Hi, we want a corded, tracked moon rover for our space range, driven from a handset by a child of five or older who walks along with it. It goes out under our brand but is made under contract, 50,000 a year, at a middle price: parents should feel it is solid, but we can't pay for anything that doesn't show or last. The child should see a driver inside, switch and flash working headlamps, and see something on the roof turn while it drives. It has to go forwards and back, turn on the spot, and stop when the child lets go.

It lives on carpet and hard floors indoors. It should do at least 0.12 m/s with the lamps on, climb a 1 in 4 ramp and pass over anything 8 mm high. The box leaves 320 x 180 x 150 mm for the rover and 100 x 45 x 32 mm for the handset. Keep the whole toy under 1 kg with batteries, and leave at least 0.9 m of free cord. It should run for half an hour on batteries that any corner shop sells, and they mustn't come out without a tool. Children will lean on the body with 100 N, push the controls with 50 N and pick the rover up by its cord. It must pass EN 71 and EN 62115, and a short circuit mustn't make it hot.

The contractor is a normal toy factory with the usual circle around it: electronics assembly, die casting, plastics and rubber, machining, sewing, presswork, wire goods, printing, plating, painting, and dealers in catalogue parts. Please send me a design with your reasons, and tell me straight where it falls short.

**Design reasoning**

**1. What the floor and the child ask for**

I estimate 820 g for the rover, or 8.0 N, and 70 g for the handset and its cord. A 1 in 4 ramp takes 1.0 N from each track. Turning on the spot takes more: with three wheels a side at 56 mm pitch the mean scrubbing arm is 37 mm, so at a friction of 0.95 each track pulls 0.95 x 8.0 x 37 / 134 = 2.1 N. I allow 0.5 N for flexing the rubber, which makes 2.6 N.

A child leaning over the middle of an axle puts 50 N on each of its wheels, but one leaning on the body's edge puts up to 100 N on one of them. That larger load sizes the free wheels' axles. One leaning on a rear corner puts all 100 N on one drive wheel, and that sizes the half-shafts.

**2. Cells in the rover, switches in the hand**

Three AA cells side by side are 43 mm wide. The handset may be 45 mm, which leaves no room for two 1.8 mm walls. Stacked, they would still take half its length and add 69 g to the child's hand. The cells therefore lie in a well under the cabin, and the handset stays light.

A cord of seven cores carries plus, minus, two leads for each motor and the lamp feed. Plain switches then do everything, without electronics. With both motors at rated load and the lamps on, the current is 0.96 A. The cells' 0.45 ohm takes 0.43 V of the 4.5 V; cord and fuses leave about 3.5 V at the motors.

**3. Two motors, because it must turn on the spot**

One motor would need a reversing clutch on each side, worked from a metre away. Two 24 mm can motors need only switches.

- Each gives 1.5 mN m at 4,500 rpm. Spur stages of 10:40, 10:40 and 12:45 make 60:1.
- At 65% efficiency the drive wheel gets 0.0015 x 60 x 0.65 = 58 mN m. At a radius of 15.75 mm that is 3.7 N, against the 2.6 N needed.
- Ten sprocket teeth at 9.9 mm and 75 rpm give 0.124 m/s.

A worm drive would be shorter, but at about 50% efficiency the pull drops to 2.9 N, which is too close.

**4. A drive wheel that hangs outside its bearings**

The half-shaft runs in two sintered bushes, and the wheel's middle is 18 mm beyond the outer one. With 100 N on the wheel, a 2.97 mm shaft would see 100 x 18 / 2.57 = 700 MPa and bend. In the outer bush it is therefore 3.97 mm thick, which makes 100 x 18 / 6.14 = 293 MPa. The wheel's seat is 3.6 mm, so that its knurl still passes that bush; 11 mm from the wheel's middle it sees 100 x 11 / 4.58 = 240 MPa. That rules out soft heading steel, so this shaft is C45, which yields at 340 MPa or so when normalised. The inner bush takes only 136 N, and there 2.97 mm is enough: 136 x 2.5 / 2.57 = 132 MPa.

The outer bush takes about 236 N. In a 1.8 mm ABS wall its press fit would relax. I use a folded cradle and two side plates of 0.8 mm galvanised steel, where the bearing stress is 236 / (8 x 0.8) = 37 MPa. A tube under the body's roof stands over each side plate and limits its lift. The plate's thin edge would meet only 2.1 mm2 of the tube's ABS and dent it, at up to 236 / 2.1 = 112 MPa. So a headed steel foot is pressed into the tube's end, 0.2 mm above the plate, and loads all 25.7 mm2 of it with 9 MPa.

**5. Tracks pulled by lugs, not by tension**

A smooth track at 2.5 N tension could pass on about 3.3 N at a friction of 0.5. The motor can pull 3.7 N, and 10.9 N when stalled. More tension would load every axle. Instead, 57 inner lugs engage ten teeth in the drive wheel, and tension only keeps the track taut. The lugs also run in a groove in every wheel, which guides the track.

The end wheels hold the track 6.5 mm off the floor, to meet carpet edges. The hull clears the floor by 10 mm.

**6. Axles around the battery well**

The free nylon wheels run directly on 4 mm steel axles. Three axles cross the hull. The fourth position lies in the battery well, so it has two stub axles with heads inside the well. At 50 N the stress at the hull wall is 50 x 15.5 / 6.28 = 123 MPa, but at 100 N it is 247 MPa. That rules out soft heading steel here too: these axles must become C45, and the model still has them in C10C. Push nuts hold the wheels, and pressed caps cover the nuts.

**7. A radar without a third motor**

The left gear train turns a layshaft at 281 rpm. A single-start worm on it drives a 24-tooth wheel, so the dish turns at 12 rpm. The right-hand second gear runs free on the same shaft, which keeps the tracks independent. The price is that the radar follows the left track only and reverses with it.

**8. Controls that bottom on something solid**

A rocker selects ahead or back through two changeover microswitches. Each steering button presses two more, so it spins the rover, or makes it veer while the rocker is held. At rest the switches short both motors, which brakes them. A slider switches the lamps and a third button flashes them.

The rocker and buttons stop on the switch cases. Under 50 N a steering button's pads press 50 / 18.6 = 2.7 MPa. The rocker lands between supports about 23 mm apart; counting only a 10 mm strip of the 1.6 mm board, the stress is 67 MPa, low for FR4. The lamp slider has no such stop yet: pressed down, it bears on its switch's lever. It needs feet that land on the switch's frame.

**Making it at 50,000 a year**

- Hull, battery door, body, cabin, radar head, lamp pods, handset and controls: injection moulded ABS with draft. Hull, body and handset have 1.8 mm walls. Slides core the hull's axle holes.
- Canopy, dome and lamp lenses: moulded clear PC.
- Gears, plain bushes and hub caps: moulded acetal. Wheels: moulded PA6. Cable clamps: moulded PA6 with 30% glass.
- Motor pinions: turned and hobbed brass, since only 1 mm is left between bore and tooth root, too little for a plastic press fit. The worm is turned brass.
- Axles (to change to C45), pins, spacers, tube feet, layshaft and radar shaft: cold headed C10C, zinc plated. Half-shafts: headed C45, ground on the journals.
- Cradle and side plates: stamped; the cradle's bush seats are reamed in line after folding.
- Tracks: compression-moulded natural rubber.
- Antenna: bent spring wire with a PC-ABS base moulded round it. Control springs: coiled stainless wire.
- Junction and handset boards: etched FR4.
- Bought: motors and their capacitors, cells and holder, microswitches, lamp switch, sintered bushes, bulbs and holders, connectors, fuses, push nuts, grommet, cord, screws, and the door's insert and washer.

**Putting it together**

1. Fit the door insert, cord, grommet, clamp and junction board in the hull.
2. Build the gearbox on the bench, rivet its spacers and screw it in.
3. Add axles, wheels, push nuts and caps, with anvils behind the half-shafts and stub axles.
4. Fit the battery holder and motors and plug them in. Stand the radar shaft in its post, in mesh with the worm.
5. Press the steel feet into the body's tubes and build the top with cabin, canopy, antenna and lamps. Plug in the lamps, lower the top and drive four screws from below.
6. Press on the radar head, glue the dome, stretch on the tracks, and fit cells and door.
7. Build the handset and test-drive.

For service, one screw opens the battery door. The lenses snap off for a new bulb. With the top and the track off, a driver reaches a motor's lower screw through a hole in the side plate. The radar shaft comes up with the top and must find its post and worm again.

**Check against the brief**

- Rover size: met, 290 x 161 x 136 mm over grommet, caps and antenna, within 320 x 180 x 150 mm.
- Handset size: met, 87 x 39 x 27.5 mm, within 100 x 45 x 32 mm.
- Mass: met on an estimate of 890 g. A tenth more would be 979 g, only just under 1 kg. To be weighed.
- Free cord: met, about 1 m along its drawn path, against 0.9 m.
- Speed: 0.124 m/s at rated load on fresh cells, taking 0.6 ohm for each motor's fuse. That is close to the 0.12 m/s asked for, though a level floor loads the motors less. To be measured.
- Ramp and turning on the spot: met on paper, 1.5 N and 2.6 N needed of 3.7 N. Deep carpet to be tested.
- 8 mm obstacles: to be tested. The hull clears them by 2 mm, but the tracks must also climb them.
- Driver and lamps: met, a cosmonaut sits under the clear canopy, and the slider switches and the third button flashes two bulbs.
- Turning roof piece: met when driving straight or turning on the spot. In a veer that brakes the left track, the radar stands still. Can you accept that, or is it worth paying for a third motor?
- 100 N on the body: not met yet. At a rear corner one drive wheel takes it all. On paper its half-shaft holds, with 100 x 18 / 6.14 = 293 MPa at the bush and 100 x 11 / 4.58 = 240 MPa at the wheel's seat, under the 340 MPa or so at which normalised C45 yields. At a front corner the idler's soft steel axle sees 100 x 15.4 / 6.28 = 245 MPa, and a road wheel's under the body's edge 247 MPa. That is too much for this steel, so the free wheels' axles must change to C45 before the test.
- 50 N on the controls: to be tested on the bought switches, once the lamp slider has its stop.
- Half an hour of driving: to be tested. It takes 0.48 Ah at nearly 1 A, which is hard on alkaline cells.
- Lifting by the cord, and stopping on release: to be tested.
- Batteries behind a tool: met, an M3 screw.
- Short circuits, EN 71 and EN 62115: to be tested. The main fuse on the junction board holds 1.1 A and trips at 1.95 A. With that fuse alone one stalled motor would draw 1.14 A and two 1.9 A, so it may not open while a child holds the control down. Each motor therefore has a resettable fuse of its own on the same board, which trips at 0.75 A. It holds 0.35 A, enough for a pull of 3.2 N; a harder pull may trip it in time. Through about 0.6 ohm in that fuse one stalled motor draws 0.99 A, and two draw 0.85 A each, less with the lamps on or on worn cells, so whether it always trips and how hot a motor gets have to be tested.
- Price: not costed.

Other weak spots still open:
- The tracks are moulded in their running outline, so their bends must straighten as they travel. The 0.5 N of drag and a rise of under 2 mm in the top run are estimates for the first samples to confirm.
- The two motor plugs are alike and can be swapped. Their leads must be marked, or one pair given another number of ways. The test drive has to catch a swap.

design.py (build123d, millimetres) builds the pieces and their assembly, and ends with product, the parts list, where each made piece names the folder of its shop programs. Part 1 of 3:

FILE: design.py
"""Corded toy moon rover: two rubber tracks, each with its own motor, a turning radar, two headlamps and a handset."""

import math

from build123d import *

# The rover's origin is on the floor under the middle axle; +x is forward, +y is left.

SIDES = (1, -1)  # left, right
DOWN = Rot(180, 0, 0)
WALL = 1.8
TRIM_WALL = 1.5
DRAFT = 1
LEAD_IN, BORE_LEAD = 0.3, 0.3  # chamfers on shafts and in the bores pressed on them

# Running gear
WHEEL_PITCH = 56
ROAD_XS = (-WHEEL_PITCH, 0, WHEEL_PITCH)
ROAD_D, END_D = 33, 30
DRIVE_X, IDLER_X, END_Z = -123, 109, 24.5
TRACK_OUT, TRACK_W, TRACK_WEB = 80, 26, 1.5
TRACK_Y = TRACK_OUT - TRACK_W / 2
TREADS, TREAD_H, TREAD_ROOT, TREAD_TIP = 114, 1.5, 2.6, 2
LUG_W, LUG_H, LUG_ROOT, LUG_TIP = 3, 2.5, 4.4, 2.4  # under every second tread: they drive and guide the track, and leave its web free to bend
SPROCKET_Z, SPROCKET_D, SPROCKET_TIP, SPROCKET_FLANK = 10, 29, 1.8, 20  # teeth in the drive wheel's groove, at the lugs' pitch of 9.9
TRACK_STRETCH = 0.8  # moulded this much tighter than the end wheels: at 70 Shore A each run pulls 2.5 N, which only keeps it taut
ROAD_Z = ROAD_D / 2 + TRACK_WEB + TREAD_H
GROOVE_W, WHEEL_IN, WHEEL_FLANGE, DRUM_D = 4, 11, 2, 22  # a wheel's z = 0 is the middle of the track
RECESS_D, RECESS_Z = 18.6, 4.4
HUB_D, HUB_IN = 7.6, 15
GATE_FLAT = 0.7  # on the innermost flange; it keeps the gate's stub off the track
AXLE_D, AXLE_END = 4, 79
KNURL_D, KNURL_L = 2.6, 5  # shaft ends before knurling; the crests rise to 2.75 and pass the bearings
WHEEL_SEAT_D, WHEEL_SEAT_BORE = 3.6, 3.52  # the drive wheel's seat before knurling; its crests rise to 3.75 and pass the outer bush
FREE_BORE, KNURL_BORE, WHEEL_PLAY = 4.15, 2.52, 0.3
CAP_D, CAP_NUB_D, CAP_SEAT = 18, 6, 5.6
PUSH_NUT_D, PUSH_NUT_H, PUSH_NUT_T = 11.3, 1.3, 0.2  # holds 400 N on the axle, behind the cap
STUB_HEAD_D, STUB_HEAD_H = 6.5, 1.2

# Hull
HULL_Z, JOINT_Z, HULL_HALF, HULL_REAR = 10, 47, 52, -144
FLOOR_Z = HULL_Z + WALL
GLACIS_X, GLACIS_ANGLE, HULL_R = 105.5, 34, 6
FLANGE_INSET = 0.5
AXLE_HOLE, SHAFT_SLOT = 4.1, 7
WELL_REAR, WELL_FRONT, WELL_HALF, WELL_TOP = 14, 82.5, 32.5, 28.5  # takes a holder for three AA cells
TRAY_X, TRAY_L, TRAY_W, TRAY_H, TRAY_WALL, TRAY_PLATE = 51.5, 58, 48, 16, 1.5, 0.4
CELL_D, CELL_L, CELL_NUB_D, CELL_NUB_H, CELL_PITCH = 14.3, 50.3, 5.1, 1.2, 15.2  # IEC LR6
TRAY_SCREWS = [(s * 15, s * CELL_PITCH) for s in SIDES]
TRAY_SCREW_D, TRAY_SCREW_L, TRAY_PILOT, TRAY_BOSS_D, TRAY_BOSS_H = 2.5, 8, 1.9, 5.4, 7.5
LEAD_SLOT_X, LEAD_SLOT_L, LEAD_SLOT_W = 18, 8, 5.6  # the holder's plug passes through the well's roof
DOOR_GAP, DOOR_SCREW_X, EAR_D, EAR_SEAT, EAR_TOP, DOOR_BOSS_TOP = 0.4, 88, 10, 12.6, 14.8, 22
DOOR_SCREW_D, INSERT_D, INSERT_L, RETAINER_D, RETAINER_T = 3, 4, 6, 6, 0.5  # M3 in a brass insert; a washer keeps the screw in the door
TAB_Y, TAB_W, TAB_T, TAB_REAR, TAB_SLOT_TOP, DOOR_SWING = 10, 10, 1.6, 9, 14.4, 18
TOWER_Y, TOWERS, TOWER_RIM = 36, ((-70, 62), (118, 39)), 3  # x and top of the body screws' towers
BOSS_D, PILOT, SCREW_HOLE, HEAD_ROOM = 6.5, 2.3, 3.3, 6.4  # for 2.9 tapping screws
SMALL_BOSS_D, SMALL_PILOT, SMALL_HOLE, SMALL_HEAD_ROOM = 4.6, 1.75, 2.5, 4.8  # for 2.2 tapping screws
POST_D, POST_TOP = 7, 27  # foot bearing of the radar shaft and pilot of the gearbox
RIB_T, BEARER_Y = 1.2, 30  # a rib bears each fold of the gear cradle
FORK_IN, FORK_Y, FORK_TOP, FORK_DEPTH = 24, 27, 46, 5  # a slit rib at each rear tower holds a motor's leads

# Cable, its grommet and its clamps
CABLE_D, CORE_D, CABLE_HOLE = 4.2, 1.1, 4.5  # the cable's cores are 0.22 mm2
CABLE_FLARE = 0.7
CABLE_Y, CABLE_Z, CLAMP_X, CLAMP_Z = -12, 22.5, -76, 15.5  # it dips from the grommet, and runs under the gearbox's floor
GROMMET_HOLE, GROMMET_D, GROMMET_LIP, GROMMET_L = 10, 12.5, 1.4, 14  # the cable's plug passes through the hole
CLAMP_SPAN, CLAMP_W, CLAMP_T, CLAMP_GAP = 11, 5.4, 2, 3.2  # squeezes the cable by a quarter

# Junction board; places on it are from its middle
JUNCTION_X, JUNCTION_Z, JUNCTION_L, JUNCTION_W = -28, 17.6, 32, 44
JUNCTION_SCREWS, JUNCTION_PEGS, PEG_D = [(-s * 11, s * 17) for s in SIDES], [(s * 11, s * 17) for s in SIDES], 2.3
MAIN_FUSE, MAIN_FUSE_AT = (4.5, 3.2, 1), (4.5, 6)
MOTOR_FUSE, MOTOR_FUSE_AT = (1.6, 3.2, 0.8), (-6, 10)  # one in each motor's forward lead
PIN_PITCH, PIN_W, PIN_L, PIN_HOLE, SOCKET_W, SOCKET_H, SOCKET_FRONT, SOCKET_END, PLUG_TOP = 2, 0.5, 3.4, 0.8, 4.5, 6, 1.7, 1.95, 8  # JST PH
SOCKETS = {  # piece, place, and the net of each way from -y to +y; only a plug with as many ways fits
    "battery": ("Battery", (10, 6), ("minus", "cells")),
    "cable": ("Cable", (-11, 0), ("right forward", "right reverse", "lamps", "minus", "plus", "left reverse", "left forward")),
    "left": ("Motor", (-2, 11), ("left reverse", None, "left forward")),
    "right": ("Motor", (-2, -11), ("right forward", None, "right reverse")),
    "lamps": ("Lamp", (10, -5), ("lamps", "minus", "lamps", "minus"))}

# Body
DECK_Z = JOINT_Z + WALL
DECK_FRONT, DECK_REAR_HALF, DECK_FRONT_HALF, DECK_R = 132, 59, 54.5, 12
BEAD_W, BEAD_H = 2.4, 1.5
HOUSE_FRONT, HOUSE_REAR, HOUSE_HALF, HOUSE_DRAFT = -39, -148, 56, 4
ROOF_TOP, ROOF_R, ROOF_EDGE = 81, 210, 3
SPONSON_IN, SPONSON_FRONT_HALF, SPONSON_REAR_HALF, SPONSON_TOP = 42, 75, 80, 78
SPONSON_R, SPONSON_NOSE_R, SPONSON_EDGE, SPONSON_BLEND = 12, 18, 8, 5
SEAM_REAR, SEAM_FRONT, SEAM_W, SEAM_DEPTH = -108, -72, 1.4, 0.6
PLINTH_D, PLINTH_Z = 61.5, 82.5
RIDGE_H, GATE_PAD_X, GATE_PAD_D = 1.2, 24.5, 4.4
COCKPIT_REAR, COCKPIT_FRONT, COCKPIT_HALF, COCKPIT_Z = -36, 104, 41, 43
LOCKER_REAR, LOCKER_FRONT, LOCKER_IN, LOCKER_OUT, LOCKER_Z = -32, -21, 12, 35, 49
HATCH_REAR, HATCH_FRONT, HATCH_HALF = 107, 127, 11
STRUT_D, STRUT_BORE, STRUT_GAP = 7.6, 5, 0.2  # a tube from the roof holds each side plate down over its drive wheel
TUBE_FOOT_H, TUBE_FOOT_SHANK = 1, 4  # a steel foot in the tube's end keeps the plate's edge from denting it

# Glazing
CANOPY_INSET, CANOPY_WALL, CANOPY_REAR = 2.6, 1.6, HOUSE_FRONT + 0.3
CANOPY_ROWS = (  # height, drawn in at the side, drawn in at the nose, corner radius, lean of the side
    (0, 0, 0.4, 10, 8), (7, 1.3, 3, 11, 13), (13, 3.4, 11, 13, 25), (18, 6.6, 24, 15, 42), (22, 12, 42, 17, 64), (24.5, 21, 62, 18, 80), (25.5, 34, 84, 14, 88))
CANOPY_TAB_XS, CANOPY_TAB_L, CANOPY_TAB_T, CANOPY_TAB_H = (-15, 75), 8, 1.2, 1.8
DOME_D, DOME_SKIRT = 58, 13

# Radar
RADAR_X, RADAR_HEADING = -94, 160
DISH_D, DISH_DEPTH, DISH_TILT, DISH_HUB = 32, 6, 27, 3
MAST_FOOT_D, MAST_FOOT_LIFT, MAST_D, MAST_H, MAST_BORE_H, MAST_ARM, MAST_PEG_D = 20, 0.4, 6.4, 15, 11, 3.5, 2.4
RADAR_D, RADAR_BORE, RADAR_WAIST_D, RADAR_FOOT_BORE, RADAR_PLAY, MAST_BORE = 3, 3.15, 4, 2.75, 0.4, 2.56
RADAR_BEARING_D, RADAR_BEARING_H, FUNNEL_H = 7.4, 10, 1.5  # a funnel finds the shaft as the top is lowered

# Headlamps
POD_X, POD_Y, POD_Z = -56, 58, 93
POD_D, POD_MOUTH = 27, 16
POD_BACK = -POD_D / 2
STEM_L, STEM_W, STEM_H, SOCKET_WALL = 11, 7, 4.5, 1.2
LENS_WALL, LENS_SKIRT, LENS_RISE = 1.2, 4.5, 6.5
LENS_PLAY, SNAP_BACK, SNAP_W, SNAP, SNAP_RAMP = 0.7, 2.4, 5, 0.4, 35  # the play lets the pod's mouth go oval under the barbs
HOLDER_D, HOLDER_X, HOLDER_L = 11.5, -3.5, 10  # E10 lampholder
BULB_D, BULB_CAP_D, BULB_L, BULB_X = 11, 9.5, 23, -1.5  # E10 torch bulb; its globe stands half out of the pod, where fingers grip it

# Cabin
SEAT_REAR, SEAT_FRONT, SEAT_HALF, SEAT_H, BACK_HALF, BACK_H = -19, 28, 34, 4, 20, 18
ROLL_YS, ROLL_L, ROLL_W, ROLL_H = (19, 24, 29), 34, 2.6, 0.6
CREW_X, HELMET_D, HELMET_Z, SHOULDER_W, CHEST = -6, 17, 14, 27, 19
SHOULDER_H, VISOR_TILT = 8, 20
LIMBS = ((8, 10, 22, 6.4, 6.4, 2.2), (17, 3.7, 29, 6.8, 4.2, 2.4))  # x, y, length, width, height and edge of an arm and a leg
BOOT_X, BOOT_Y, BOOT_D, BOOT_H = 28.5, 4.4, 7.4, 8
DIAL_D, DIAL_INSET, DIAL_ANGLES, SPOKE_ANGLES = 3.4, 4.8, (120, 150, 180, 210, 240), (60, 180, 300)
CONSOLE_X, CONSOLE_D, CONSOLE_H, CONSOLE_DRAFT = 81, 41, 16, 8
HELM_D, HELM_RIM, HELM_RISE, HELM_PEG = 23, 2.8, 3, 3

# Antenna
ANTENNA_X, ANTENNA_Y, WIRE_D, WIRE_BEND_R = 92, 38, 1, 2.5
ANTENNA_D, ANTENNA_TIP_D, ANTENNA_POST, ANTENNA_CONE, ANTENNA_LEAN = 6.5, 3, 23, 19, 17
SPIGOT_D, SPIGOT_H, WIRE_FOOT = 4.4, 6, -4.5
WHIP_RISE, WHIP_L, WHIP_TURN = 28, 98, 85
LOOP_PITCH = 1.1  # the whip ends in a closed safety eye

# Gearbox
MODULE, PRESSURE_ANGLE, SHIFT, BACKLASH, MESH_PLAY = 0.5, 20, 0.3, 0.03, 0.1
PINION_Z, WHEEL_Z, LAST_PINION_Z, OUTPUT_Z = 10, 40, 12, 45
RATIO = (WHEEL_Z / PINION_Z) ** 2 * OUTPUT_Z / LAST_PINION_Z
WORM_MODULE, WORM_PITCH_D, WORM_L, WORM_BORE = 1, 8, 10, 3
WORM_WHEEL_Z, WORM_WHEEL_FACE, WORM_BACKLASH, WORM_WHEEL_HUB, WORM_WHEEL_HUB_D, WORM_WHEEL_BORE = 24, 2.5, 0.42, 7, 6, 2.92
FAST_CENTRES = MODULE * (PINION_Z + WHEEL_Z) / 2 + MESH_PLAY
SLOW_CENTRES = MODULE * (LAST_PINION_Z + OUTPUT_Z) / 2 + MESH_PLAY
LAY_X = RADAR_X - (WORM_PITCH_D + WORM_MODULE * WORM_WHEEL_Z) / 2 - MESH_PLAY
LAY_ANGLE = math.degrees(math.acos((LAY_X - DRIVE_X) / SLOW_CENTRES))
LAY_Z = END_Z + SLOW_CENTRES * math.sin(math.radians(LAY_ANGLE))
PIN_Z = LAY_Z + FAST_CENTRES
MOTOR_ANGLE = 150
MOTOR_X = LAY_X + FAST_CENTRES * math.cos(math.radians(MOTOR_ANGLE))
MOTOR_Z = PIN_Z + FAST_CENTRES * math.sin(math.radians(MOTOR_ANGLE))
SHEET, SHEET_R, CRADLE_Z, CRADLE_REAR, CRADLE_FRONT = 0.8, 0.8, 18.2, -140, -86
CHEEK_IN, PLATE_IN = 32, 47
CHEEK_OUT = CHEEK_IN + SHEET
BAY = PLATE_IN - CHEEK_OUT
CABLE_NOTCH_X, CABLE_NOTCH_W = -120, 8
CRADLE_SCREWS = [(x, s * 22) for x in (-136.5, -91.5) for s in SIDES]
SPACERS = ((-134.5, 35), (-96, 24.5), (-98.5, 52))
CHEEK_REAR_Z, CHEEK_EAR_OUT, CHEEK_EAR_HALF = 40, 4, 13
CHEEK_NOSE_X, CHEEK_NOSE_TOP, CHEEK_NOSE_FOOT, CHEEK_THROAT_X, CHEEK_THROAT_Z = -93.5, 56, 46, -103, 38
PLATE_REAR, PLATE_FRONT, PLATE_FOOT, PLATE_REAR_TOP, PLATE_FRONT_TOP, PLATE_R = -139.5, -91, 18.5, 50, 57.5, 4
PLATE_STEP_XS = (-112, -103)
DRIVER_HOLE = 4.5
SPACER_D, SPACER_END_D, SPACER_HEAD_D, SPACER_HEAD_H = 4, 2.5, 3.6, 0.6
PIN_D, PIN_END_D, GEAR_BORE, GEAR_HUB_D, GEAR_FACE, END_PLAY = 2, 1.4, 2.12, 4, 3, 0.25
FIRST_AT, SECOND_AT, OUTPUT_AT = 1.6, 5.7, 9.5  # each wheel's inner face, from the cheek
HUB_AT, GEAR_MOUTH = 0.55, 1.05  # leaves room for the gate's stub on the first gear's hub; the lead-in of a cluster gear's bore
LAY_D, LAY_SEAT_D, LAY_END, LAY_SLOT, LAY_COLLAR_D, LAY_COLLAR_L = 2.95, 2.2, 49, 3.2, 4.4, 1.5
WORM_SEAT_D, WORM_SEAT_L = 3.01, 3  # a short knurl next to the collar grips the worm; the rest of its bore slides on
LAY_BUSH_D, LAY_BUSH_L, LAY_FLANGE_D, LAY_FLANGE_T = 4, 2, 5.4, 0.9
CHEEK_BUSH_D, CHEEK_BUSH_L, CHEEK_BUSH_BORE = 5, 3, 3.1
SECOND_END = BAY - LAY_FLANGE_T - END_PLAY
SHAFT_D, JOURNAL_D, SHAFT_SEAT_D, SHAFT_IN, OUTPUT_BORE, OUTPUT_HUB_D = 3.97, 2.97, 4.1, 30, 4.02, 7  # the thin journal runs in the inner bush
BUSH_BORE, BUSH_D, BUSH_L, BUSH_FLANGE_D, BUSH_FLANGE_T = 3, 6, 4, 9, 1.5
OUTER_BORE, OUTER_D, OUTER_FLANGE_D, OUTER_FLANGE_T = 4, 8, 12, 2  # the outer bush is as long as the inner one
SHAFT_COLLAR_D, SHAFT_COLLAR_L = 5.6, 1
OUTPUT_END = BAY - OUTER_FLANGE_T - END_PLAY
OUTPUT_LAND, WORM_WHEEL_LAND = (4, 10.3), (0.6, 6.4)
MOTOR_D, MOTOR_L, MOTOR_CAP, MOTOR_BOSS_D, MOTOR_BOSS_H, MOTOR_TAG = 24, 27, 5, 6.15, 1.6, 3
MOTOR_SHAFT_D, MOTOR_SHAFT_L, MOTOR_SCREW_R, MOTOR_SCREW_D = 2, 6.2, 8, 2
PINION_AT, PINION_FACE, PINION_BORE = 2.2, 4, 1.98
MOTOR_RPM, MOTOR_NM, MOTOR_STALL_NM, EFFICIENCY = 4500, 0.0015, 0.0044, 0.65  # the stall is on the 0.99 A that cells, cable and fuses pass

# Handset; its origin is under the middle of the round head, +x toward the tail
HEAD_D, TAIL_X, TAIL_W, TAIL_R, HAND_H, HAND_JOINT, HAND_WALL, HAND_EDGE = 39, 67, 36, 4, 17, 6, 1.8, 2.2
TURRET_D, TURRET_TOP = 27, 23
COLLAR_D, COLLAR_H, SIGNAL_COLLAR_H = 9, 4, 2.2
BUTTON_X, BUTTON_Y, BUTTON_D, BUTTON_TOP, SIGNAL_TOP = 36, 11.5, 4.2, 23.5, 27.5
BOARD_Z, BOARD_T, BOARD_FRONT, BOARD_INSET = 4.2, 1.6, -7, 2.4
BOARD_TOP = BOARD_Z + BOARD_T
MICRO_L, MICRO_W, MICRO_H, MICRO_PITCH, MICRO_PIN_W, MICRO_PIN_T, MICRO_PIN_L, MICRO_HOLE = 12.8, 5.8, 6.5, 5.08, 1.2, 0.5, 3.5, 1.4  # subminiature microswitch
PLUNGER_X, PLUNGER_D, PLUNGER_H, PLUNGER_TRAVEL = -1.5, 1.6, 0.9, 0.7  # it trips after 0.4, at 1.5 N
CASE_TOP = BOARD_TOP + MICRO_H
CONTROL_PLAY, TOE_D = 0.2, 2
PAIR_PITCH, SHOE_L, SHOE_SKIRT, SHOE_WALL = 13.2, 13.6, 2.4, 1  # a steering button's shoe rides on two switches
CUP_D, CUP_BORE, CUP_WALL = 6.6, 4, 1.4  # the signal button's cup holds its spring
SPRING_D, SPRING_WIRE, SPRING_COILS, SPRING_L, SPRING_FREE = 3.2, 0.4, 6, 5.5, 6.8  # 1.7 N/mm
ROCKER_X, ROCKER_L, ROCKER_W, ROCKER_TOP, ROCKER_DIP, ROCKER_RIB_XS = 49.5, 23, 10, 20, 1.2, (3, 6, 9)
PIVOT_Z, PIVOT_D, PIVOT_Y, ROCKER_SLOT, ROCKER_WALL = 13.8, 3, 6.6, 24.4, 1.3
ROCK, ROCKER_ARM, ROCKER_PLAY = 7, 8.2, 0.3  # a switch trips at 4.9 degrees; at 7 the rim lands on its case
SLIDER_X, SLIDER_L, SLIDER_W, SLIDER_H, THUMB_RIB_XS = 22, 11, 6, 2.8, (-2.5, 0, 2.5)
SLIDER_FLANGE_L, SLIDER_FLANGE_W, SLIDER_WALL, SLIDER_PLAY = 17, 8.6, 1.2, 0.3
SLIDER_Z = HAND_H - HAND_WALL - SLIDER_PLAY
SWITCH_L, SWITCH_W, SWITCH_H, SWITCH_PITCH, LEVER_L, LEVER_W, LEVER_H = 11.6, 4, 5, 2.5, 2.5, 2, 6
HAND_SCREWS = [(x, s * 11) for x in (10.5, 60.5) for s in SIDES]
HAND_CLAMP_X = -12.5
CORE_PADS = {"plus": (-2, 8), "minus": (-2, -8), "lamps": (1, -8), "left reverse": (4, -8), "right reverse": (4, 8), "right forward": (2, -12), "left forward": (2, 12)}
CORE_HOLE, SWITCH_HOLE = 1, 0.9
HAND_X, HAND_Y, HAND_HEADING, HAND_TILT = 24, -201, 72, 4.2


def sin(degrees):
    return math.sin(math.radians(degrees))


def cos(degrees):
    return math.cos(math.radians(degrees))


def tan(degrees):
    return math.tan(math.radians(degrees))


def toward(at, angle, distance, aside=0):
    """The point that lies a distance from another at an angle, and aside to the left of that line."""
    return at[0] + distance * cos(angle) - aside * sin(angle), at[1] + distance * sin(angle) + aside * cos(angle)


# Sketches and basic solids


def outline(*corners, inset=0):
    """A closed outline through corners (x, y) or (x, y, radius)."""
    area = sum(a[0] * b[1] - a[1] * b[0] for a, b in zip(corners, corners[1:] + corners[:1]))
    with BuildSketch() as shape:
        Polygon(*[c[:2] for c in (corners if area > 0 else corners[::-1])], align=None)
        for x, y, *radius in corners:
            if any(radius):
                fillet(shape.vertices().sort_by_distance((x, y, 0))[0], radius[0])
        if inset:
            offset(amount=-inset, kind=Kind.INTERSECTION)
    return shape.sketch


def panel(x0, x1, y0, y1, radius=0):
    return outline((x0, y0, radius), (x1, y0, radius), (x1, y1, radius), (x0, y1, radius))


def disc(x, y, d):
    with BuildSketch() as shape:
        with Locations((x, y)):
            Circle(d / 2)
    return shape.sketch


def oblong(x, y, length, width, angle=0):
    with BuildSketch() as shape:
        with Locations((x, y)):
            SlotOverall(length, width, rotation=angle)
    return shape.sketch


def wrapped(circles, grow=0):
    """The outline of a band drawn round circles (x, y, radius), given anticlockwise."""
    normals = []
    for (x0, y0, r0), (x1, y1, r1) in zip(circles, circles[1:] + circles[:1]):
        normals.append(math.degrees(math.atan2(y1 - y0, x1 - x0) - math.acos((r0 - r1) / math.hypot(x1 - x0, y1 - y0))))
    with BuildSketch() as shape:
        with BuildLine():
            for k, circle in enumerate(circles):
                start, end, after = normals[k - 1], normals[k], circles[(k + 1) % len(circles)]
                CenterArc(circle[:2], circle[2] + grow, start, (end - start) % 360)
                Line(toward(circle, end, circle[2] + grow), toward(after, end, after[2] + grow))
        make_face()
    return shape.sketch


def drafted(shape, z0, z1, draft=DRAFT, edge=0):
    """A sketch raised or sunk from z0 to z1; it narrows by the draft and its far edge is rounded."""
    with BuildPart() as block:
        extrude(shape, abs(z1 - z0), taper=draft)
        if edge:
            fillet(block.faces().sort_by(Axis.Z)[-1].edges(), edge)
    return Pos(0, 0, z0) * (block.part if z1 > z0 else block.part.mirror(Plane.XY))


def straight(shape, z0, z1):
    return drafted(shape, z0, z1, 0)


def turned(*corners):
    """A profile of corners (radius, z) or (radius, z, corner radius), revolved about z."""
    with BuildPart() as body:
        with BuildSketch(Plane.XZ):
            add(outline(*corners))
        revolve(axis=Axis.Z)
    return body.part


def rod(start, end, d):
    way = Vector(end) - Vector(start)
    with BuildPart() as bar:
        with BuildSketch(Plane(start, z_dir=way)):
            Circle(d / 2)
        extrude(amount=way.length)
    return bar.part


def across(shape, y0, y1):
    """A side view, drawn in x and z, extruded from y0 to y1."""
    with BuildPart() as block:
        with BuildSketch(Plane.XZ.offset(-y1)):
            add(shape)
        extrude(amount=y1 - y0)
    return block.part


def relieved_bore(d, start, land, end):
    """A bore that fits along its land (from, to) and opens out toward both ends."""
    def mouth(length):
        return d / 2 + 0.08 + length * tan(0.6)

    return turned((0, start), (mouth(land[0] - start), start), (d / 2 + 0.05, land[0] - 0.2), (d / 2, land[0]),
                  (d / 2, land[1]), (d / 2 + 0.05, land[1] + 0.2), (mouth(end - land[1]), end), (0, end))


def teeth(count, shift=0, module=MODULE, backlash=BACKLASH, addendum=1):
    """An involute spur gear's outline, with a tooth on +x."""
    pitch = module * count / 2
    base, tip, root = pitch * cos(PRESSURE_ANGLE), pitch + module * (addendum + shift), pitch - module * (1.25 - shift)
    thickness = module * (math.pi / 2 + 2 * shift * tan(PRESSURE_ANGLE)) - backlash

    def involute(r):
        angle = math.acos(min(1, base / r))
        return math.tan(angle) - angle

    def flank(r, tooth, hand):
        return toward((0, 0), 360 * tooth / count + hand * math.degrees(thickness / (2 * pitch) + involute(pitch) - involute(r)), r)

    start = max(base, root)
    radii = (start, (start + tip) / 2, tip)
    edges = []
    for k in range(count):
        edges.append(Edge.make_three_point_arc(*[flank(r, k, -1) for r in radii]))
        edges.append(Edge.make_line(flank(tip, k, -1), flank(tip, k, 1)))
        edges.append(Edge.make_three_point_arc(*[flank(r, k, 1) for r in radii[::-1]]))
        edges.append(Edge.make_three_point_arc(flank(start, k, 1), toward((0, 0), 360 * (k + 0.5) / count, root), flank(start, k + 1, -1)) if start > root + 0.05
                     else Edge.make_line(flank(start, k, 1), flank(start, k + 1, -1)))
    return Face(Wire(edges))


# Hull and battery well


def deck_half(x):
    return DECK_REAR_HALF + (DECK_FRONT_HALF - DECK_REAR_HALF) * (x - HOUSE_FRONT) / (DECK_FRONT - HOUSE_FRONT)


def deck_plan(inset=0, rear=HOUSE_FRONT - 15, nose=None, radius=None):
    front, radius = DECK_FRONT - (inset if nose is None else nose), radius or DECK_R - inset
    return outline((rear, inset - deck_half(rear)), (front, inset - deck_half(front), radius), (front, deck_half(front) - inset, radius), (rear, deck_half(rear) - inset))


def sponson_plan(side, inset=0):
    return outline((HOUSE_REAR, side * SPONSON_IN, SPONSON_R), (HOUSE_FRONT, side * SPONSON_IN, SPONSON_R),
                   (HOUSE_FRONT, side * SPONSON_FRONT_HALF, SPONSON_NOSE_R), (HOUSE_REAR, side * SPONSON_REAR_HALF, SPONSON_R), inset=inset)


def house_plan(inset=0):
    return panel(HOUSE_REAR + inset, HOUSE_FRONT - inset, inset - HOUSE_HALF, HOUSE_HALF - inset)


def tub(inset=0):
    """The hull between the tracks, with its sloping nose."""
    with BuildPart() as form:
        add(drafted(panel(HULL_REAR + inset, DECK_FRONT + 10, inset - HULL_HALF, HULL_HALF - inset), JOINT_Z, HULL_Z + inset))
        split(bisect_by=Plane((GLACIS_X - inset / cos(GLACIS_ANGLE), 0, HULL_Z), z_dir=(-cos(GLACIS_ANGLE), 0, sin(GLACIS_ANGLE))))
        fillet(form.edges().filter_by(lambda e: e.center().Z < JOINT_Z - 1), HULL_R - inset)
    return form.part


def well_plan(grow=0):
    """The battery well at its mouth."""
    grow += (WELL_TOP - HULL_Z) * tan(DRAFT)
    return panel(WELL_REAR - grow, WELL_FRONT + grow, -WELL_HALF - grow, WELL_HALF + grow, 1.5 + grow)


def ear_plan(grow=0):
    return oblong(DOOR_SCREW_X - EAR_D, 0, 3 * EAR_D + 2 * grow, EAR_D + 2 * grow)


def underside_rooms(grow=0):
    """What is hollowed from below: the battery well, the pocket of the door's ear and the four screw towers."""
    with BuildPart() as rooms:
        add(drafted(well_plan(grow), HULL_Z, WELL_TOP + grow))
        add(drafted(ear_plan(DOOR_GAP + grow), HULL_Z, EAR_TOP + grow))
        for x, top in TOWERS:
            for side in SIDES:
                mouth = HEAD_ROOM + 2 * (top - WALL - HULL_Z) * tan(DRAFT)
                add(drafted(disc(x, side * TOWER_Y, mouth + 2 * grow), HULL_Z, top - WALL + grow))
    return rooms.part


def shaft_slot(side):
    """The half-shaft drops into this slot, through the wall and the flange."""
    flare = SHAFT_SLOT / 2 + (JOINT_Z + 1 - END_Z) * tan(3)
    notch = outline((DRIVE_X - flare, JOINT_Z + 1), (DRIVE_X - SHAFT_SLOT / 2, END_Z - 4, 3), (DRIVE_X + SHAFT_SLOT / 2, END_Z - 4, 3), (DRIVE_X + flare, JOINT_Z + 1))
    return across(notch, *sorted((side * (HULL_HALF - 4), side * (SPONSON_REAR_HALF + 2))))


def tab_slot(side):
    rear = WELL_REAR - WALL - (WELL_TOP - HULL_Z) * tan(DRAFT) - 0.4
    return drafted(panel(rear, WELL_REAR + 1, side * TAB_Y - TAB_W / 2 - 0.5, side * TAB_Y + TAB_W / 2 + 0.5), HULL_Z, TAB_SLOT_TOP, 3)


def axle_places():
    return [(x, ROAD_Z) for x in ROAD_XS] + [(IDLER_X, END_Z)]


def cable_entry(x, y, z):
    """The cable's way through a wall whose outer face is at x; it flares toward -x."""
    r = CABLE_HOLE / 2
    return Plane.YZ.shift_origin((0, y, z)).offset(x) * turned((0, -1), (r + CABLE_FLARE + 1, -1), (r, CABLE_FLARE, 1), (r, 3), (0, 3))


def grommet_hole():
    return rod((HULL_REAR - 1, CABLE_Y, CABLE_Z), (HULL_REAR + 2 * WALL, CABLE_Y, CABLE_Z), GROMMET_HOLE)


def lead_slot():
    return drafted(oblong(LEAD_SLOT_X, 0, LEAD_SLOT_L, LEAD_SLOT_W, 90), WELL_TOP, WELL_TOP + WALL)


def clamp_seat(x, y, floor, level):
    """Two screw bosses and the rib between them, on which the cable is squeezed."""
    with BuildPart() as seat:
        for side in SIDES:
            add(drafted(disc(x, y + side * CLAMP_SPAN / 2, SMALL_BOSS_D + 0.4), floor - 0.5, level + CLAMP_GAP / 2))
        add(drafted(panel(x - 0.7, x + 0.7, y - CLAMP_SPAN / 2, y + CLAMP_SPAN / 2), floor - 0.5, level - CLAMP_GAP / 2, 0.6))
        for side in SIDES:
            add(drafted(disc(x, y + side * CLAMP_SPAN / 2, SMALL_PILOT + 0.05), level + CLAMP_GAP / 2, floor, 0.5), mode=Mode.SUBTRACT)
    return seat.part


def make_hull():
    with BuildPart() as hull:
        add(tub())
        with BuildSketch() as flange:
            add([deck_plan(FLANGE_INSET), house_plan(FLANGE_INSET), *[sponson_plan(side, FLANGE_INSET) for side in SIDES]])
        extrude(Pos(0, 0, JOINT_Z) * flange.sketch, -WALL)
        add(tub(WALL), mode=Mode.SUBTRACT)
        add(underside_rooms(WALL) & tub(WALL / 2).fuse(straight(house_plan(), JOINT_Z, ROOF_TOP)))
        for x, top in TOWERS:  # a rim on each tower centres the body's boss
            r = BOSS_D / 2
            with Locations((x, TOWER_Y, top), (x, -TOWER_Y, top)):
                add(turned((r + 0.05, -0.5), (r + 1.65, -0.5), (r + 1.55, TOWER_RIM), (r + 0.95, TOWER_RIM), (r + 0.1, TOWER_RIM / 2)))
        add(drafted(disc(DOOR_SCREW_X, 0, 2 * INSERT_D + 0.2), EAR_TOP + 1, DOOR_BOSS_TOP))
        for x, y in CRADLE_SCREWS:
            add(drafted(disc(x, y, BOSS_D), FLOOR_Z - 0.5, CRADLE_Z))
            add(drafted(disc(x, y, PILOT + 0.05), CRADLE_Z, FLOOR_Z, 0.5), mode=Mode.SUBTRACT)
        for side in SIDES:
            add(drafted(panel(CRADLE_REAR + 1, CRADLE_FRONT - 1, side * BEARER_Y - RIB_T / 2, side * BEARER_Y + RIB_T / 2), FLOOR_Z - 0.5, CRADLE_Z, 0.6))
            x = TOWERS[0][0]
            add(drafted(panel(x - RIB_T / 2 - 0.25, x + RIB_T / 2 + 0.25, *sorted((side * FORK_IN, side * TOWER_Y))), FLOOR_Z - 0.5, FORK_TOP, 0.55))
            add(drafted(panel(x - 2, x + 2, side * FORK_Y - CORE_D / 2 - 0.1, side * FORK_Y + CORE_D / 2 + 0.1), FORK_TOP, FORK_TOP - FORK_DEPTH), mode=Mode.SUBTRACT)
        add(drafted(disc(RADAR_X, 0, POST_D), FLOOR_Z - 0.5, POST_TOP, 0.6))
        with Locations((RADAR_X, 0, 0)):
            r = RADAR_FOOT_BORE / 2
            add(turned((0, FLOOR_Z), (r, FLOOR_Z), (r + 0.13, POST_TOP - 1), (r + 1.1, POST_TOP), (0, POST_TOP)), mode=Mode.SUBTRACT)
        add(clamp_seat(CLAMP_X, CABLE_Y, FLOOR_Z, CLAMP_Z))
        for x, y in JUNCTION_SCREWS:
            add(drafted(disc(JUNCTION_X + x, y, SMALL_BOSS_D + 0.4), FLOOR_Z - 0.5, JUNCTION_Z))
            add(drafted(disc(JUNCTION_X + x, y, SMALL_PILOT + 0.05), JUNCTION_Z, FLOOR_Z, 0.5), mode=Mode.SUBTRACT)
        for x, y in JUNCTION_PEGS:
            add([drafted(oblong(JUNCTION_X + x, y, 6, RIB_T, angle), FLOOR_Z - 0.5, JUNCTION_Z, 0.6) for angle in (0, 90)])
            add(drafted(disc(JUNCTION_X + x, y, PEG_D + 0.1), FLOOR_Z - 0.5, JUNCTION_Z + BOARD_T + 1, 0.6, 0.6))
        for x, y in TRAY_SCREWS:
            add(drafted(disc(TRAY_X + x, -y, TRAY_BOSS_D), WELL_TOP + 1, WELL_TOP + TRAY_BOSS_H))
            add(drafted(disc(TRAY_X + x, -y, TRAY_PILOT + 0.1), WELL_TOP, WELL_TOP + TRAY_BOSS_H, 0.5), mode=Mode.SUBTRACT)
        add([underside_rooms(), lead_slot(), grommet_hole()], mode=Mode.SUBTRACT)
        add(straight(disc(DOOR_SCREW_X, 0, INSERT_D), EAR_TOP, DOOR_BOSS_TOP), mode=Mode.SUBTRACT)
        for side in SIDES:
            for x, top in TOWERS:
                add(straight(disc(x, side * TOWER_Y, SCREW_HOLE), top - WALL, top), mode=Mode.SUBTRACT)
            add([shaft_slot(side), tab_slot(side)], mode=Mode.SUBTRACT)
            for x, z in axle_places():
                add(rod((x, side * WELL_HALF, z), (x, side * HULL_HALF, z), AXLE_HOLE), mode=Mode.SUBTRACT)
    return hull.part


def make_battery_door():
    with BuildPart() as door:
        add(drafted(well_plan(-DOOR_GAP), FLOOR_Z, HULL_Z))
        add(drafted(ear_plan(), FLOOR_Z, HULL_Z))
        add(drafted(disc(DOOR_SCREW_X, 0, EAR_D - 0.4), FLOOR_Z, EAR_TOP))
        for side in SIDES:
            add(drafted(panel(TAB_REAR, WELL_REAR + 2.4, side * TAB_Y - TAB_W / 2, side * TAB_Y + TAB_W / 2, 1), FLOOR_Z, FLOOR_Z + TAB_T, 3))
        add(drafted(disc(DOOR_SCREW_X, 0, HEAD_ROOM), HULL_Z, EAR_SEAT), mode=Mode.SUBTRACT)
        add(drafted(disc(DOOR_SCREW_X, 0, RETAINER_D + 0.3), EAR_TOP, EAR_TOP - RETAINER_T), mode=Mode.SUBTRACT)
        add(straight(disc(DOOR_SCREW_X, 0, SCREW_HOLE), HULL_Z, EAR_TOP), mode=Mode.SUBTRACT)
    return door.part


def make_cable_clamp():
    with BuildPart() as clamp:
        add(drafted(oblong(0, 0, CLAMP_SPAN + CLAMP_W, CLAMP_W, 90), 0, CLAMP_T))
        with Locations(*[(0, side * CLAMP_SPAN / 2, 0) for side in SIDES]):
            Hole(SMALL_HOLE / 2)
    return clamp.part


def socket_pins(name):
    """Place on the junction board and net of each way of a socket."""
    _, (x, y), nets = SOCKETS[name]
    return [((x, y + (k - (len(nets) - 1) / 2) * PIN_PITCH), net) for k, net in enumerate(nets)]


def junction_plan():
    return panel(-JUNCTION_L / 2, JUNCTION_L / 2, -JUNCTION_W / 2, JUNCTION_W / 2, 2)


def make_junction_board():
    with BuildPart() as board:
        with BuildSketch():
            add(junction_plan())
            add([disc(x, y, SMALL_HOLE) for x, y in JUNCTION_SCREWS + JUNCTION_PEGS], mode=Mode.SUBTRACT)
            add([disc(*at, PIN_HOLE) for name in SOCKETS for at, _ in socket_pins(name)], mode=Mode.SUBTRACT)
        extrude(amount=BOARD_T)
    return board.part


# Body


def housing(inset=0):
    """The rear housing: a domed roof between two sponsons, and the plinth of the radar dome."""
    with BuildPart() as form:
        add(drafted(house_plan(inset), JOINT_Z, ROOF_TOP + 5, HOUSE_DRAFT))
        with Locations((RADAR_X, 0, ROOF_TOP - ROOF_R)):
            Sphere(ROOF_R - inset, rotation=(90, 0, 0), mode=Mode.INTERSECT)
        fillet(form.faces().filter_by(GeomType.SPHERE).edges().filter_by(lambda e: abs(e.center().X - RADAR_X) > 30), ROOF_EDGE - inset)
        for side in SIDES:
            add(drafted(sponson_plan(side, inset), JOINT_Z, SPONSON_TOP - inset, HOUSE_DRAFT, SPONSON_EDGE - inset))
        fillet(form.faces().filter_by(GeomType.SPHERE).edges().filter_by(lambda e: abs(e.center().Y) > SPONSON_IN - 4), SPONSON_BLEND + inset)
        add(drafted(disc(RADAR_X, 0, PLINTH_D + 1 - 2 * inset), PLINTH_Z - 10, PLINTH_Z - inset, 3))
    return form.part


def cockpit(grow=0):
    """The hollow of the cockpit, with a locker behind each end of the seat."""
    with BuildPart() as form:
        nose = (COCKPIT_FRONT - COCKPIT_HALF, 0, COCKPIT_HALF)
        add(drafted(wrapped([(COCKPIT_REAR + 4, -COCKPIT_HALF + 4, 4), (nose[0], 0, COCKPIT_HALF), (COCKPIT_REAR + 4, COCKPIT_HALF - 4, 4)], grow), DECK_Z, COCKPIT_Z - grow, 3, 1 + grow))
        for side in SIDES:
            y0, y1 = sorted((side * (LOCKER_IN + grow), side * (LOCKER_OUT - grow)))
            add(drafted(panel(LOCKER_REAR + grow, LOCKER_FRONT - grow, y0, y1, 3.5 - grow), COCKPIT_Z - 3, LOCKER_Z - 1 - grow, 3), mode=Mode.SUBTRACT)
    return form.part


def canopy_tabs():
    """x, y and heading of each tab under the canopy's rim."""
    heading = math.degrees(math.atan2(DECK_FRONT_HALF - DECK_REAR_HALF, DECK_FRONT - HOUSE_FRONT))
    return [(x, side * (deck_half(x) - CANOPY_INSET - CANOPY_WALL / 2), side * heading) for x in CANOPY_TAB_XS for side in SIDES]


def seat_plan(inset=0):
    return panel(SEAT_REAR + inset, SEAT_FRONT - inset, inset - SEAT_HALF, SEAT_HALF - inset, 6 - inset)


def ridge(outer, inner, z, height=RIDGE_H):
    """A low rib between two outlines, which locates a glued piece."""
    with BuildPart() as rib:
        add(drafted(outer, z, z + height, 3))
        add(drafted(inner, z + height, z, 3), mode=Mode.SUBTRACT)
    return rib.part


def strut(side):
    foot, rise = PLATE_REAR_TOP + STRUT_GAP + TUBE_FOOT_H, SPONSON_TOP - PLATE_REAR_TOP
    flare = rise * tan(0.55)
    return Pos(DRIVE_X, side * (PLATE_IN + SHEET / 2), foot) * turned((STRUT_BORE / 2, 0), (STRUT_D / 2, 0), (STRUT_D / 2 + flare, rise), (STRUT_BORE / 2 - flare, rise))


def make_tube_foot():
    """Pressed into the end of a roof tube; the head's face at z = 0 meets the side plate's edge."""
    with BuildPart() as foot:
        add(turned(*pin_profile((STRUT_D, 0, TUBE_FOOT_H), (STRUT_BORE, TUBE_FOOT_H, TUBE_FOOT_H + TUBE_FOOT_SHANK))))
    return foot.part


def make_body():
    with BuildPart() as body:
        add(straight(deck_plan(), JOINT_Z, DECK_Z))
        add(ridge(deck_plan(), deck_plan(BEAD_W - 0.1, HOUSE_FRONT - 20), DECK_Z, BEAD_H))
        add(housing())
        add(cockpit(WALL))
        add([housing(WALL) - [strut(side) for side in SIDES], cockpit()], mode=Mode.SUBTRACT)
        for x, top in TOWERS:
            under = JOINT_Z if x > HOUSE_FRONT else ROOF_TOP - WALL - ((x - RADAR_X) ** 2 + TOWER_Y ** 2) / (2 * ROOF_R)
            for side in SIDES:
                add(drafted(disc(x, side * TOWER_Y, BOSS_D - 0.1 + 2 * (under + 1 - top) * tan(0.6)), under + 1, top, 0.6))
                add(drafted(disc(x, side * TOWER_Y, PILOT + 0.05), top, under + 0.4, 0.5), mode=Mode.SUBTRACT)
        mouth, r = PLINTH_Z - RADAR_BEARING_H, RADAR_BORE / 2
        add(drafted(disc(RADAR_X, 0, RADAR_BEARING_D), PLINTH_Z - 1, mouth))
        with Locations((RADAR_X, 0, 0)):
            add(turned((0, mouth), (r + FUNNEL_H, mouth), (r, mouth + FUNNEL_H), (r, PLINTH_Z), (0, PLINTH_Z)), mode=Mode.SUBTRACT)
        dome_bore = DOME_D - 2 * TRIM_WALL + 0.2
        add(ridge(disc(RADAR_X, 0, dome_bore), disc(RADAR_X, 0, dome_bore - 3), PLINTH_Z))
        add(drafted(disc(RADAR_X + GATE_PAD_X, 0, GATE_PAD_D), PLINTH_Z, PLINTH_Z + RIDGE_H, 3))  # takes the gate
        add(ridge(seat_plan(TRIM_WALL + 0.15), seat_plan(TRIM_WALL + 1.4), COCKPIT_Z))
        console_bore = CONSOLE_D - 2 * TRIM_WALL - 0.5
        add(ridge(disc(CONSOLE_X, 0, console_bore), disc(CONSOLE_X, 0, console_bore - 2.6), COCKPIT_Z))
        add(drafted(disc(ANTENNA_X, ANTENNA_Y, SPIGOT_D + 3), JOINT_Z + 1, DECK_Z - SPIGOT_H))
        add(straight(disc(ANTENNA_X, ANTENNA_Y, SPIGOT_D + 0.05), DECK_Z - SPIGOT_H, DECK_Z), mode=Mode.SUBTRACT)
        add(drafted(panel(HATCH_REAR, HATCH_FRONT, -HATCH_HALF, HATCH_HALF, 1), DECK_Z, JOINT_Z, 3), mode=Mode.SUBTRACT)
        for x, y, heading in canopy_tabs():
            add(straight(oblong(x, y, CANOPY_TAB_L + 1, CANOPY_TAB_T + 0.3, heading), JOINT_Z, DECK_Z), mode=Mode.SUBTRACT)
        for side in SIDES:
            add(drafted(oblong(POD_X, side * POD_Y, STEM_L + 2 * SOCKET_WALL, STEM_W + 2 * SOCKET_WALL), SPONSON_TOP - 1, SPONSON_TOP - STEM_H))
            add(drafted(oblong(POD_X, side * POD_Y, STEM_L + 0.2, STEM_W + 0.2), SPONSON_TOP, SPONSON_TOP - STEM_H, 0.6), mode=Mode.SUBTRACT)
            add(drafted(oblong((SEAM_REAR + SEAM_FRONT) / 2, side * POD_Y, SEAM_FRONT - SEAM_REAR, SEAM_W), SPONSON_TOP, SPONSON_TOP - SEAM_DEPTH, 5), mode=Mode.SUBTRACT)
    return body.part


def canopy_form(inset=0):
    """The canopy as a solid on z = 0, run on past its open rear end."""
    with BuildPart() as form:
        for height, side, nose, radius, lean in CANOPY_ROWS:
            shift = inset * cos(lean)
            with BuildSketch(Plane.XY.offset(height - inset * sin(lean))):
                add(deck_plan(CANOPY_INSET + side + shift, HOUSE_FRONT - 10 - inset, CANOPY_INSET + nose + shift * 1.1, radius - shift))
        loft()
    return form.part


def make_canopy():
    with BuildPart() as canopy:
        add(canopy_form())
        add(canopy_form(CANOPY_WALL), mode=Mode.SUBTRACT)
        split(bisect_by=Plane((CANOPY_REAR, 0, 0), z_dir=(cos(HOUSE_DRAFT), 0, sin(HOUSE_DRAFT))))
        for x, y, heading in canopy_tabs():
            add(drafted(oblong(x, y, CANOPY_TAB_L, CANOPY_TAB_T, heading), 0, -CANOPY_TAB_H))
        add(straight(disc(ANTENNA_X, ANTENNA_Y, ANTENNA_D + 0.8), 1, 30), mode=Mode.SUBTRACT)
    return canopy.part


def make_dome():
    foot = DOME_D / 2 + DOME_SKIRT * tan(DRAFT)
    with BuildPart() as dome:
        with BuildSketch(Plane.XZ):
            with BuildLine():
                outer = CenterArc((0, DOME_SKIRT), DOME_D / 2, DRAFT, 90 - DRAFT)
                inner = CenterArc((0, DOME_SKIRT), DOME_D / 2 - TRIM_WALL, DRAFT, 90 - DRAFT)
                Polyline(outer @ 0, (foot, 0), (foot - TRIM_WALL, 0), inner @ 0)
                Line(outer @ 1, inner @ 1)
            make_face()
        revolve(axis=Axis.Z)
    return dome.part


# Cabin


def make_seat():
    with BuildPart() as seat:
        add(drafted(seat_plan(), 0, SEAT_H, 3, 2))
        add(drafted(seat_plan(TRIM_WALL), 0, SEAT_H - TRIM_WALL, 3, 0.5), mode=Mode.SUBTRACT)
        add(drafted(oblong(SEAT_REAR + 2.2, 0, 2 * BACK_HALF, 2, 90), SEAT_H - 1, BACK_H))
        for side in SIDES:  # cushion rolls
            for y in ROLL_YS:
                add(drafted(oblong((SEAT_REAR + SEAT_FRONT) / 2 + 2, side * y, ROLL_L, ROLL_W), SEAT_H, SEAT_H + ROLL_H, 30))
        add(drafted(disc(CREW_X, 0, HELMET_D - 2 * TRIM_WALL), SEAT_H, SEAT_H + 0.8, 10))  # locates the cosmonaut
    return seat.part


def spacesuit(inset=0):
    """The seated cosmonaut as a solid on z = 0, facing +x."""
    radius = HELMET_D / 2 - inset
    with BuildPart() as form:
        with BuildSketch(Plane.XZ):
            with BuildLine():
                helmet = CenterArc((0, HELMET_Z), radius, 2, 88)
                Polyline(helmet @ 0, (radius + HELMET_Z * tan(2), 0), (0, 0), helmet @ 1)
            make_face()
        revolve(axis=Axis.Z)
        split(bisect_by=Plane((radius - 1.6, 0, HELMET_Z + 2), z_dir=(-cos(VISOR_TILT), 0, -sin(VISOR_TILT))))  # visor
        add(drafted(oblong(0.4, 0, SHOULDER_W - 2 * inset, CHEST - 2 * inset, 90), 0, SHOULDER_H - inset, 4, 3.5 - inset))
        for side in SIDES:
            for x, y, length, width, height, edge in LIMBS:
                add(drafted(oblong(x, side * y, length - 2 * inset, width - 2 * inset), 0, height - inset, 3, edge - inset))
            add(drafted(disc(BOOT_X, side * BOOT_Y, BOOT_D - 2 * inset), 0, BOOT_H - inset, 3, 2.4 - inset))
    return form.part


def make_cosmonaut():
    with BuildPart() as figure:
        add(spacesuit())
        add(spacesuit(TRIM_WALL), mode=Mode.SUBTRACT)
    return figure.part


def make_console():
    top, socket = CONSOLE_D / 2 - CONSOLE_H * tan(CONSOLE_DRAFT), HELM_PEG / 2 + 0.03
    with BuildPart() as console:
        add(turned((CONSOLE_D / 2, 0), (top, CONSOLE_H, 3), (socket, CONSOLE_H), (socket, CONSOLE_H - 4), (socket + 1.2, CONSOLE_H - 4), (socket + 1.3, CONSOLE_H - TRIM_WALL),
                   (top - TRIM_WALL + 0.2, CONSOLE_H - TRIM_WALL, 1.5), (CONSOLE_D / 2 - TRIM_WALL, 0)))
        for angle in DIAL_ANGLES:
            add(drafted(disc(*toward((0, 0), angle, top - DIAL_INSET), DIAL_D), CONSOLE_H, CONSOLE_H + 0.6, 15))
    return console.part


def make_steering_wheel():
    rim, peg = HELM_D / 2, HELM_PEG / 2
    with BuildPart() as wheel:
        add(turned((rim - HELM_RIM, 0), (rim, 0), (rim - 0.1, 2, 1.1), (rim - HELM_RIM + 0.1, 2, 1.1)))
        add(turned((0, -HELM_RISE - 4), (peg - 0.3, -HELM_RISE - 4), (peg, -HELM_RISE - 3.6), (peg, -HELM_RISE), (1.95, -HELM_RISE), (2.1, 0), (2, 2, 1), (0, 2)))
        for angle in SPOKE_ANGLES:
            add(drafted(oblong(*toward((0, 0), angle, rim / 2 - 0.5), rim - 1.4, 2, angle), 0, 1.3, 5))
    return wheel.part


# Radar


def dish_plane():
    """The seat of the dish on the mast; its z is the dish's axis."""
    way = Vector(cos(DISH_TILT), 0, sin(DISH_TILT))
    return Plane(Vector(0, 0, MAST_H) + way * MAST_ARM, x_dir=(0, 1, 0), z_dir=way)


def make_radar_mast():
    with BuildPart() as mast:
        add(turned((0, MAST_BORE_H), (MAST_BORE / 2, MAST_BORE_H), (MAST_BORE / 2, 0.4), (MAST_BORE / 2 + 0.4, 0), (MAST_D / 2, 0), (MAST_D / 2 + 0.4, MAST_FOOT_LIFT), (MAST_FOOT_D / 2, MAST_FOOT_LIFT), (MAST_FOOT_D / 2, 1.6),
                   (MAST_D / 2, 3, 1.5), (2.7, MAST_BORE_H), (2.1, MAST_H), (0, MAST_H)))
        with Locations((0, 0, MAST_H)):
            Sphere(2.2)
        seat = dish_plane()
        add(rod((0, 0, MAST_H), seat.origin, 4))
        add(rod(seat.origin, seat.origin + seat.z_dir * (DISH_HUB - 0.3), MAST_PEG_D))
    return mast.part


def make_radar_dish():
    rim = DISH_HUB + DISH_DEPTH
    with BuildPart() as dish:
        with BuildSketch(Plane.XZ):
            with BuildLine():
                front = TangentArc((0, DISH_HUB + 1), (DISH_D / 2 - 0.8, rim + 1), tangent=(1, 0))
                back = TangentArc((0, DISH_HUB - 0.4), (DISH_D / 2, rim - 0.1), tangent=(1, 0))
                Polyline(front @ 1, (DISH_D / 2, rim + 1), back @ 1)
                Line(front @ 0, back @ 0)
            make_face()
        revolve(axis=Axis.Z)
        add(drafted(disc(0, 0, MAST_PEG_D + 2.6), DISH_HUB + 0.3, 0))
        add(drafted(disc(0, 0, 2), DISH_HUB + 0.8, rim + 2, 2, 0.5))  # feed horn
        with Locations(DOWN):
            CounterSinkHole(MAST_PEG_D / 2 + 0.025, MAST_PEG_D / 2 + 0.325, DISH_HUB - 0.2, 90)
    return dish.part


def pin_profile(*steps, lead=LEAD_IN):
    """Half section of a pin of steps (diameter, from, to), with a lead-in at each end."""
    corners = [c for d, z0, z1 in steps for c in ((d / 2, z0), (d / 2, z1))]
    (r0, z0), (r1, z1) = corners[0], corners[-1]
    return [(0, z0), (r0 - lead, z0), (r0, z0 + lead), *corners[1:-1], (r1, z1 - lead), (r1 - lead, z1), (0, z1)]


def radar_shaft_profile():
    """It stands on the hull's floor. The worm wheel is pressed up to the waist, whose top end keeps it under the body's bearing."""
    wheel, mast = LAY_Z - WORM_WHEEL_FACE / 2, PLINTH_Z + RADAR_PLAY
    waist = PLINTH_Z - RADAR_BEARING_H + FUNNEL_H - (RADAR_WAIST_D - RADAR_BORE) / 2 - RADAR_PLAY
    return pin_profile((KNURL_D, FLOOR_Z, wheel), (RADAR_D, wheel, wheel + WORM_WHEEL_HUB), (RADAR_WAIST_D, wheel + WORM_WHEEL_HUB, waist), (RADAR_D, waist, mast), (KNURL_D, mast, mast + MAST_BORE_H))


def make_radar_shaft():
    with BuildPart() as shaft:
        add(turned(*radar_shaft_profile()))
    return shaft.part

def make_worm():
    lead, tip, root = math.pi * WORM_MODULE, WORM_PITCH_D / 2 + WORM_MODULE, WORM_PITCH_D / 2 - 1.25 * WORM_MODULE
    half = [(r, lead / 4 + (r - WORM_PITCH_D / 2) * tan(PRESSURE_ANGLE)) for r in (root, tip + 0.3)]
    with BuildPart() as groove:
        with BuildLine() as path:
            Helix(lead, lead, WORM_PITCH_D / 2)
        with BuildSketch(Plane.XZ):
            add(outline(*half, *[(r, -z) for r, z in half[::-1]]))
        sweep(path=path.line, is_frenet=True)
    with BuildPart() as worm:
        Cylinder(tip, WORM_L, rotation=(0, 0, 45))
        for turn in range(-3, 3):
            with Locations((0, 0, turn * lead)):
                add(groove.part, mode=Mode.SUBTRACT)
        with Locations((0, 0, WORM_L / 2)):
            CounterSinkHole(WORM_BORE / 2, WORM_BORE / 2 + BORE_LEAD, counter_sink_angle=90)
    return worm.part


def make_worm_wheel():
    with BuildPart() as wheel:
        extrude(teeth(WORM_WHEEL_Z, 0, WORM_MODULE, WORM_BACKLASH, 0.75), WORM_WHEEL_FACE)
        add(drafted(disc(0, 0, WORM_WHEEL_HUB_D), WORM_WHEEL_FACE, WORM_WHEEL_HUB))
        add(relieved_bore(WORM_WHEEL_BORE, 0, WORM_WHEEL_LAND, WORM_WHEEL_HUB), mode=Mode.SUBTRACT)
    return wheel.part


# Headlamps; a pod's axis is x


def pod_form(inset=0):
    radius, flare = POD_D / 2 - inset, POD_MOUTH * tan(0.6) if inset else 0
    with BuildPart() as form:
        with BuildSketch(Plane.XZ):
            with BuildLine():
                tail = CenterArc((0, 0), radius - flare, 90, 90)
                Polyline(tail @ 0, (POD_MOUTH, radius), (POD_MOUTH, 0), tail @ 1)
            make_face()
        revolve(axis=Axis.X)
    return form.part


def stem_bore():
    return drafted(oblong(0, 0, STEM_L - 3, STEM_W - 3), SPONSON_TOP - POD_Z - STEM_H, 3 - POD_D / 2)


def make_lamp_pod():
    seat, groove = SPONSON_TOP - POD_Z, POD_MOUTH - SNAP_BACK
    with BuildPart() as pod:
        add(pod_form())
        add(straight(oblong(0, 0, STEM_L + 2, STEM_W + 2), seat, 5 - POD_D / 2))
        add(straight(oblong(0, 0, STEM_L, STEM_W), seat - STEM_H, seat))
        add(pod_form(TRIM_WALL + 0.1), mode=Mode.SUBTRACT)
        with Locations(Plane.YZ):
            r = HOLDER_D / 2
            add(turned((r - 1.2, POD_BACK + 2), (r + 1.4, POD_BACK + 3.4), (r + 1.2, HOLDER_X + 6), (r + 0.35, HOLDER_X + 6), (r + 0.05, HOLDER_X + 5.4), (r + 0.05, HOLDER_X), (r - 1.1, HOLDER_X)))
            add(turned((POD_D / 2 + 0.1, groove - 2), (POD_D / 2 - SNAP - 0.05, groove - 0.6), (POD_D / 2 - SNAP - 0.05, groove),
                       (POD_D / 2 + 0.1, groove + (SNAP + 0.15) / tan(SNAP_RAMP))), mode=Mode.SUBTRACT)
            add(turned((POD_D / 2 + 0.1, POD_MOUTH - 0.6), (POD_D / 2 - 0.3, POD_MOUTH), (POD_D / 2 + 0.1, POD_MOUTH)), mode=Mode.SUBTRACT)  # lead-in
            add(drafted(panel(-1.6, 1.6, -HOLDER_D / 2 - 2, -3), HOLDER_X + 6, HOLDER_X - 2.5), mode=Mode.SUBTRACT)  # way for the leads
        add(stem_bore(), mode=Mode.SUBTRACT)
    return pod.part


def lens_window(side):
    """The opening over a barb, through which the mould forms its ledge."""
    y0, y1 = sorted((side * (POD_D / 2 - 1.3), side * POD_D))
    with BuildPart() as window:
        extrude(disc(0, 0, POD_D + LENS_PLAY) & panel(-SNAP_W / 2, SNAP_W / 2, y0, y1), LENS_RISE + SNAP_BACK, taper=-3.5)
    return Pos(0, 0, -SNAP_BACK) * window.part


def make_lamp_lens():
    """It snaps over the pod's mouth, which lies at z = 0, by two barbs; they ride out over the groove's ramp when it is prised off."""
    bore, barb = (POD_D + LENS_PLAY) / 2, POD_D / 2 - SNAP
    with BuildPart() as lens:
        with BuildSketch(Plane.XZ):
            with BuildLine():
                outer = TangentArc((0, LENS_RISE + LENS_WALL), (bore + LENS_WALL - 0.1, 0.8), tangent=(1, 0))
                inner = TangentArc((0, LENS_RISE), (POD_D / 2 - 0.8, 0), tangent=(1, 0))
                Polyline(outer @ 1, (bore + LENS_WALL + 0.05, -LENS_SKIRT), (bore + 0.05, -LENS_SKIRT), (bore - 0.02, 0), inner @ 1)
                Line(outer @ 0, inner @ 0)
            make_face()
        revolve(axis=Axis.Z)
        bead = turned((bore + 0.2, -LENS_SKIRT + 0.1), (barb, -SNAP_BACK - 0.4), (barb, -SNAP_BACK), (bore + 0.2, -SNAP_BACK))
        add(bead & straight(panel(-SNAP_W / 2 + 0.2, SNAP_W / 2 - 0.2, -POD_D, POD_D), -LENS_SKIRT, 0))
        add([lens_window(side) for side in SIDES], mode=Mode.SUBTRACT)
    return lens.part


# Antenna; z = 0 is the deck


def antenna_knee():
    return toward((0, ANTENNA_POST), 90 - ANTENNA_LEAN, WHIP_RISE)
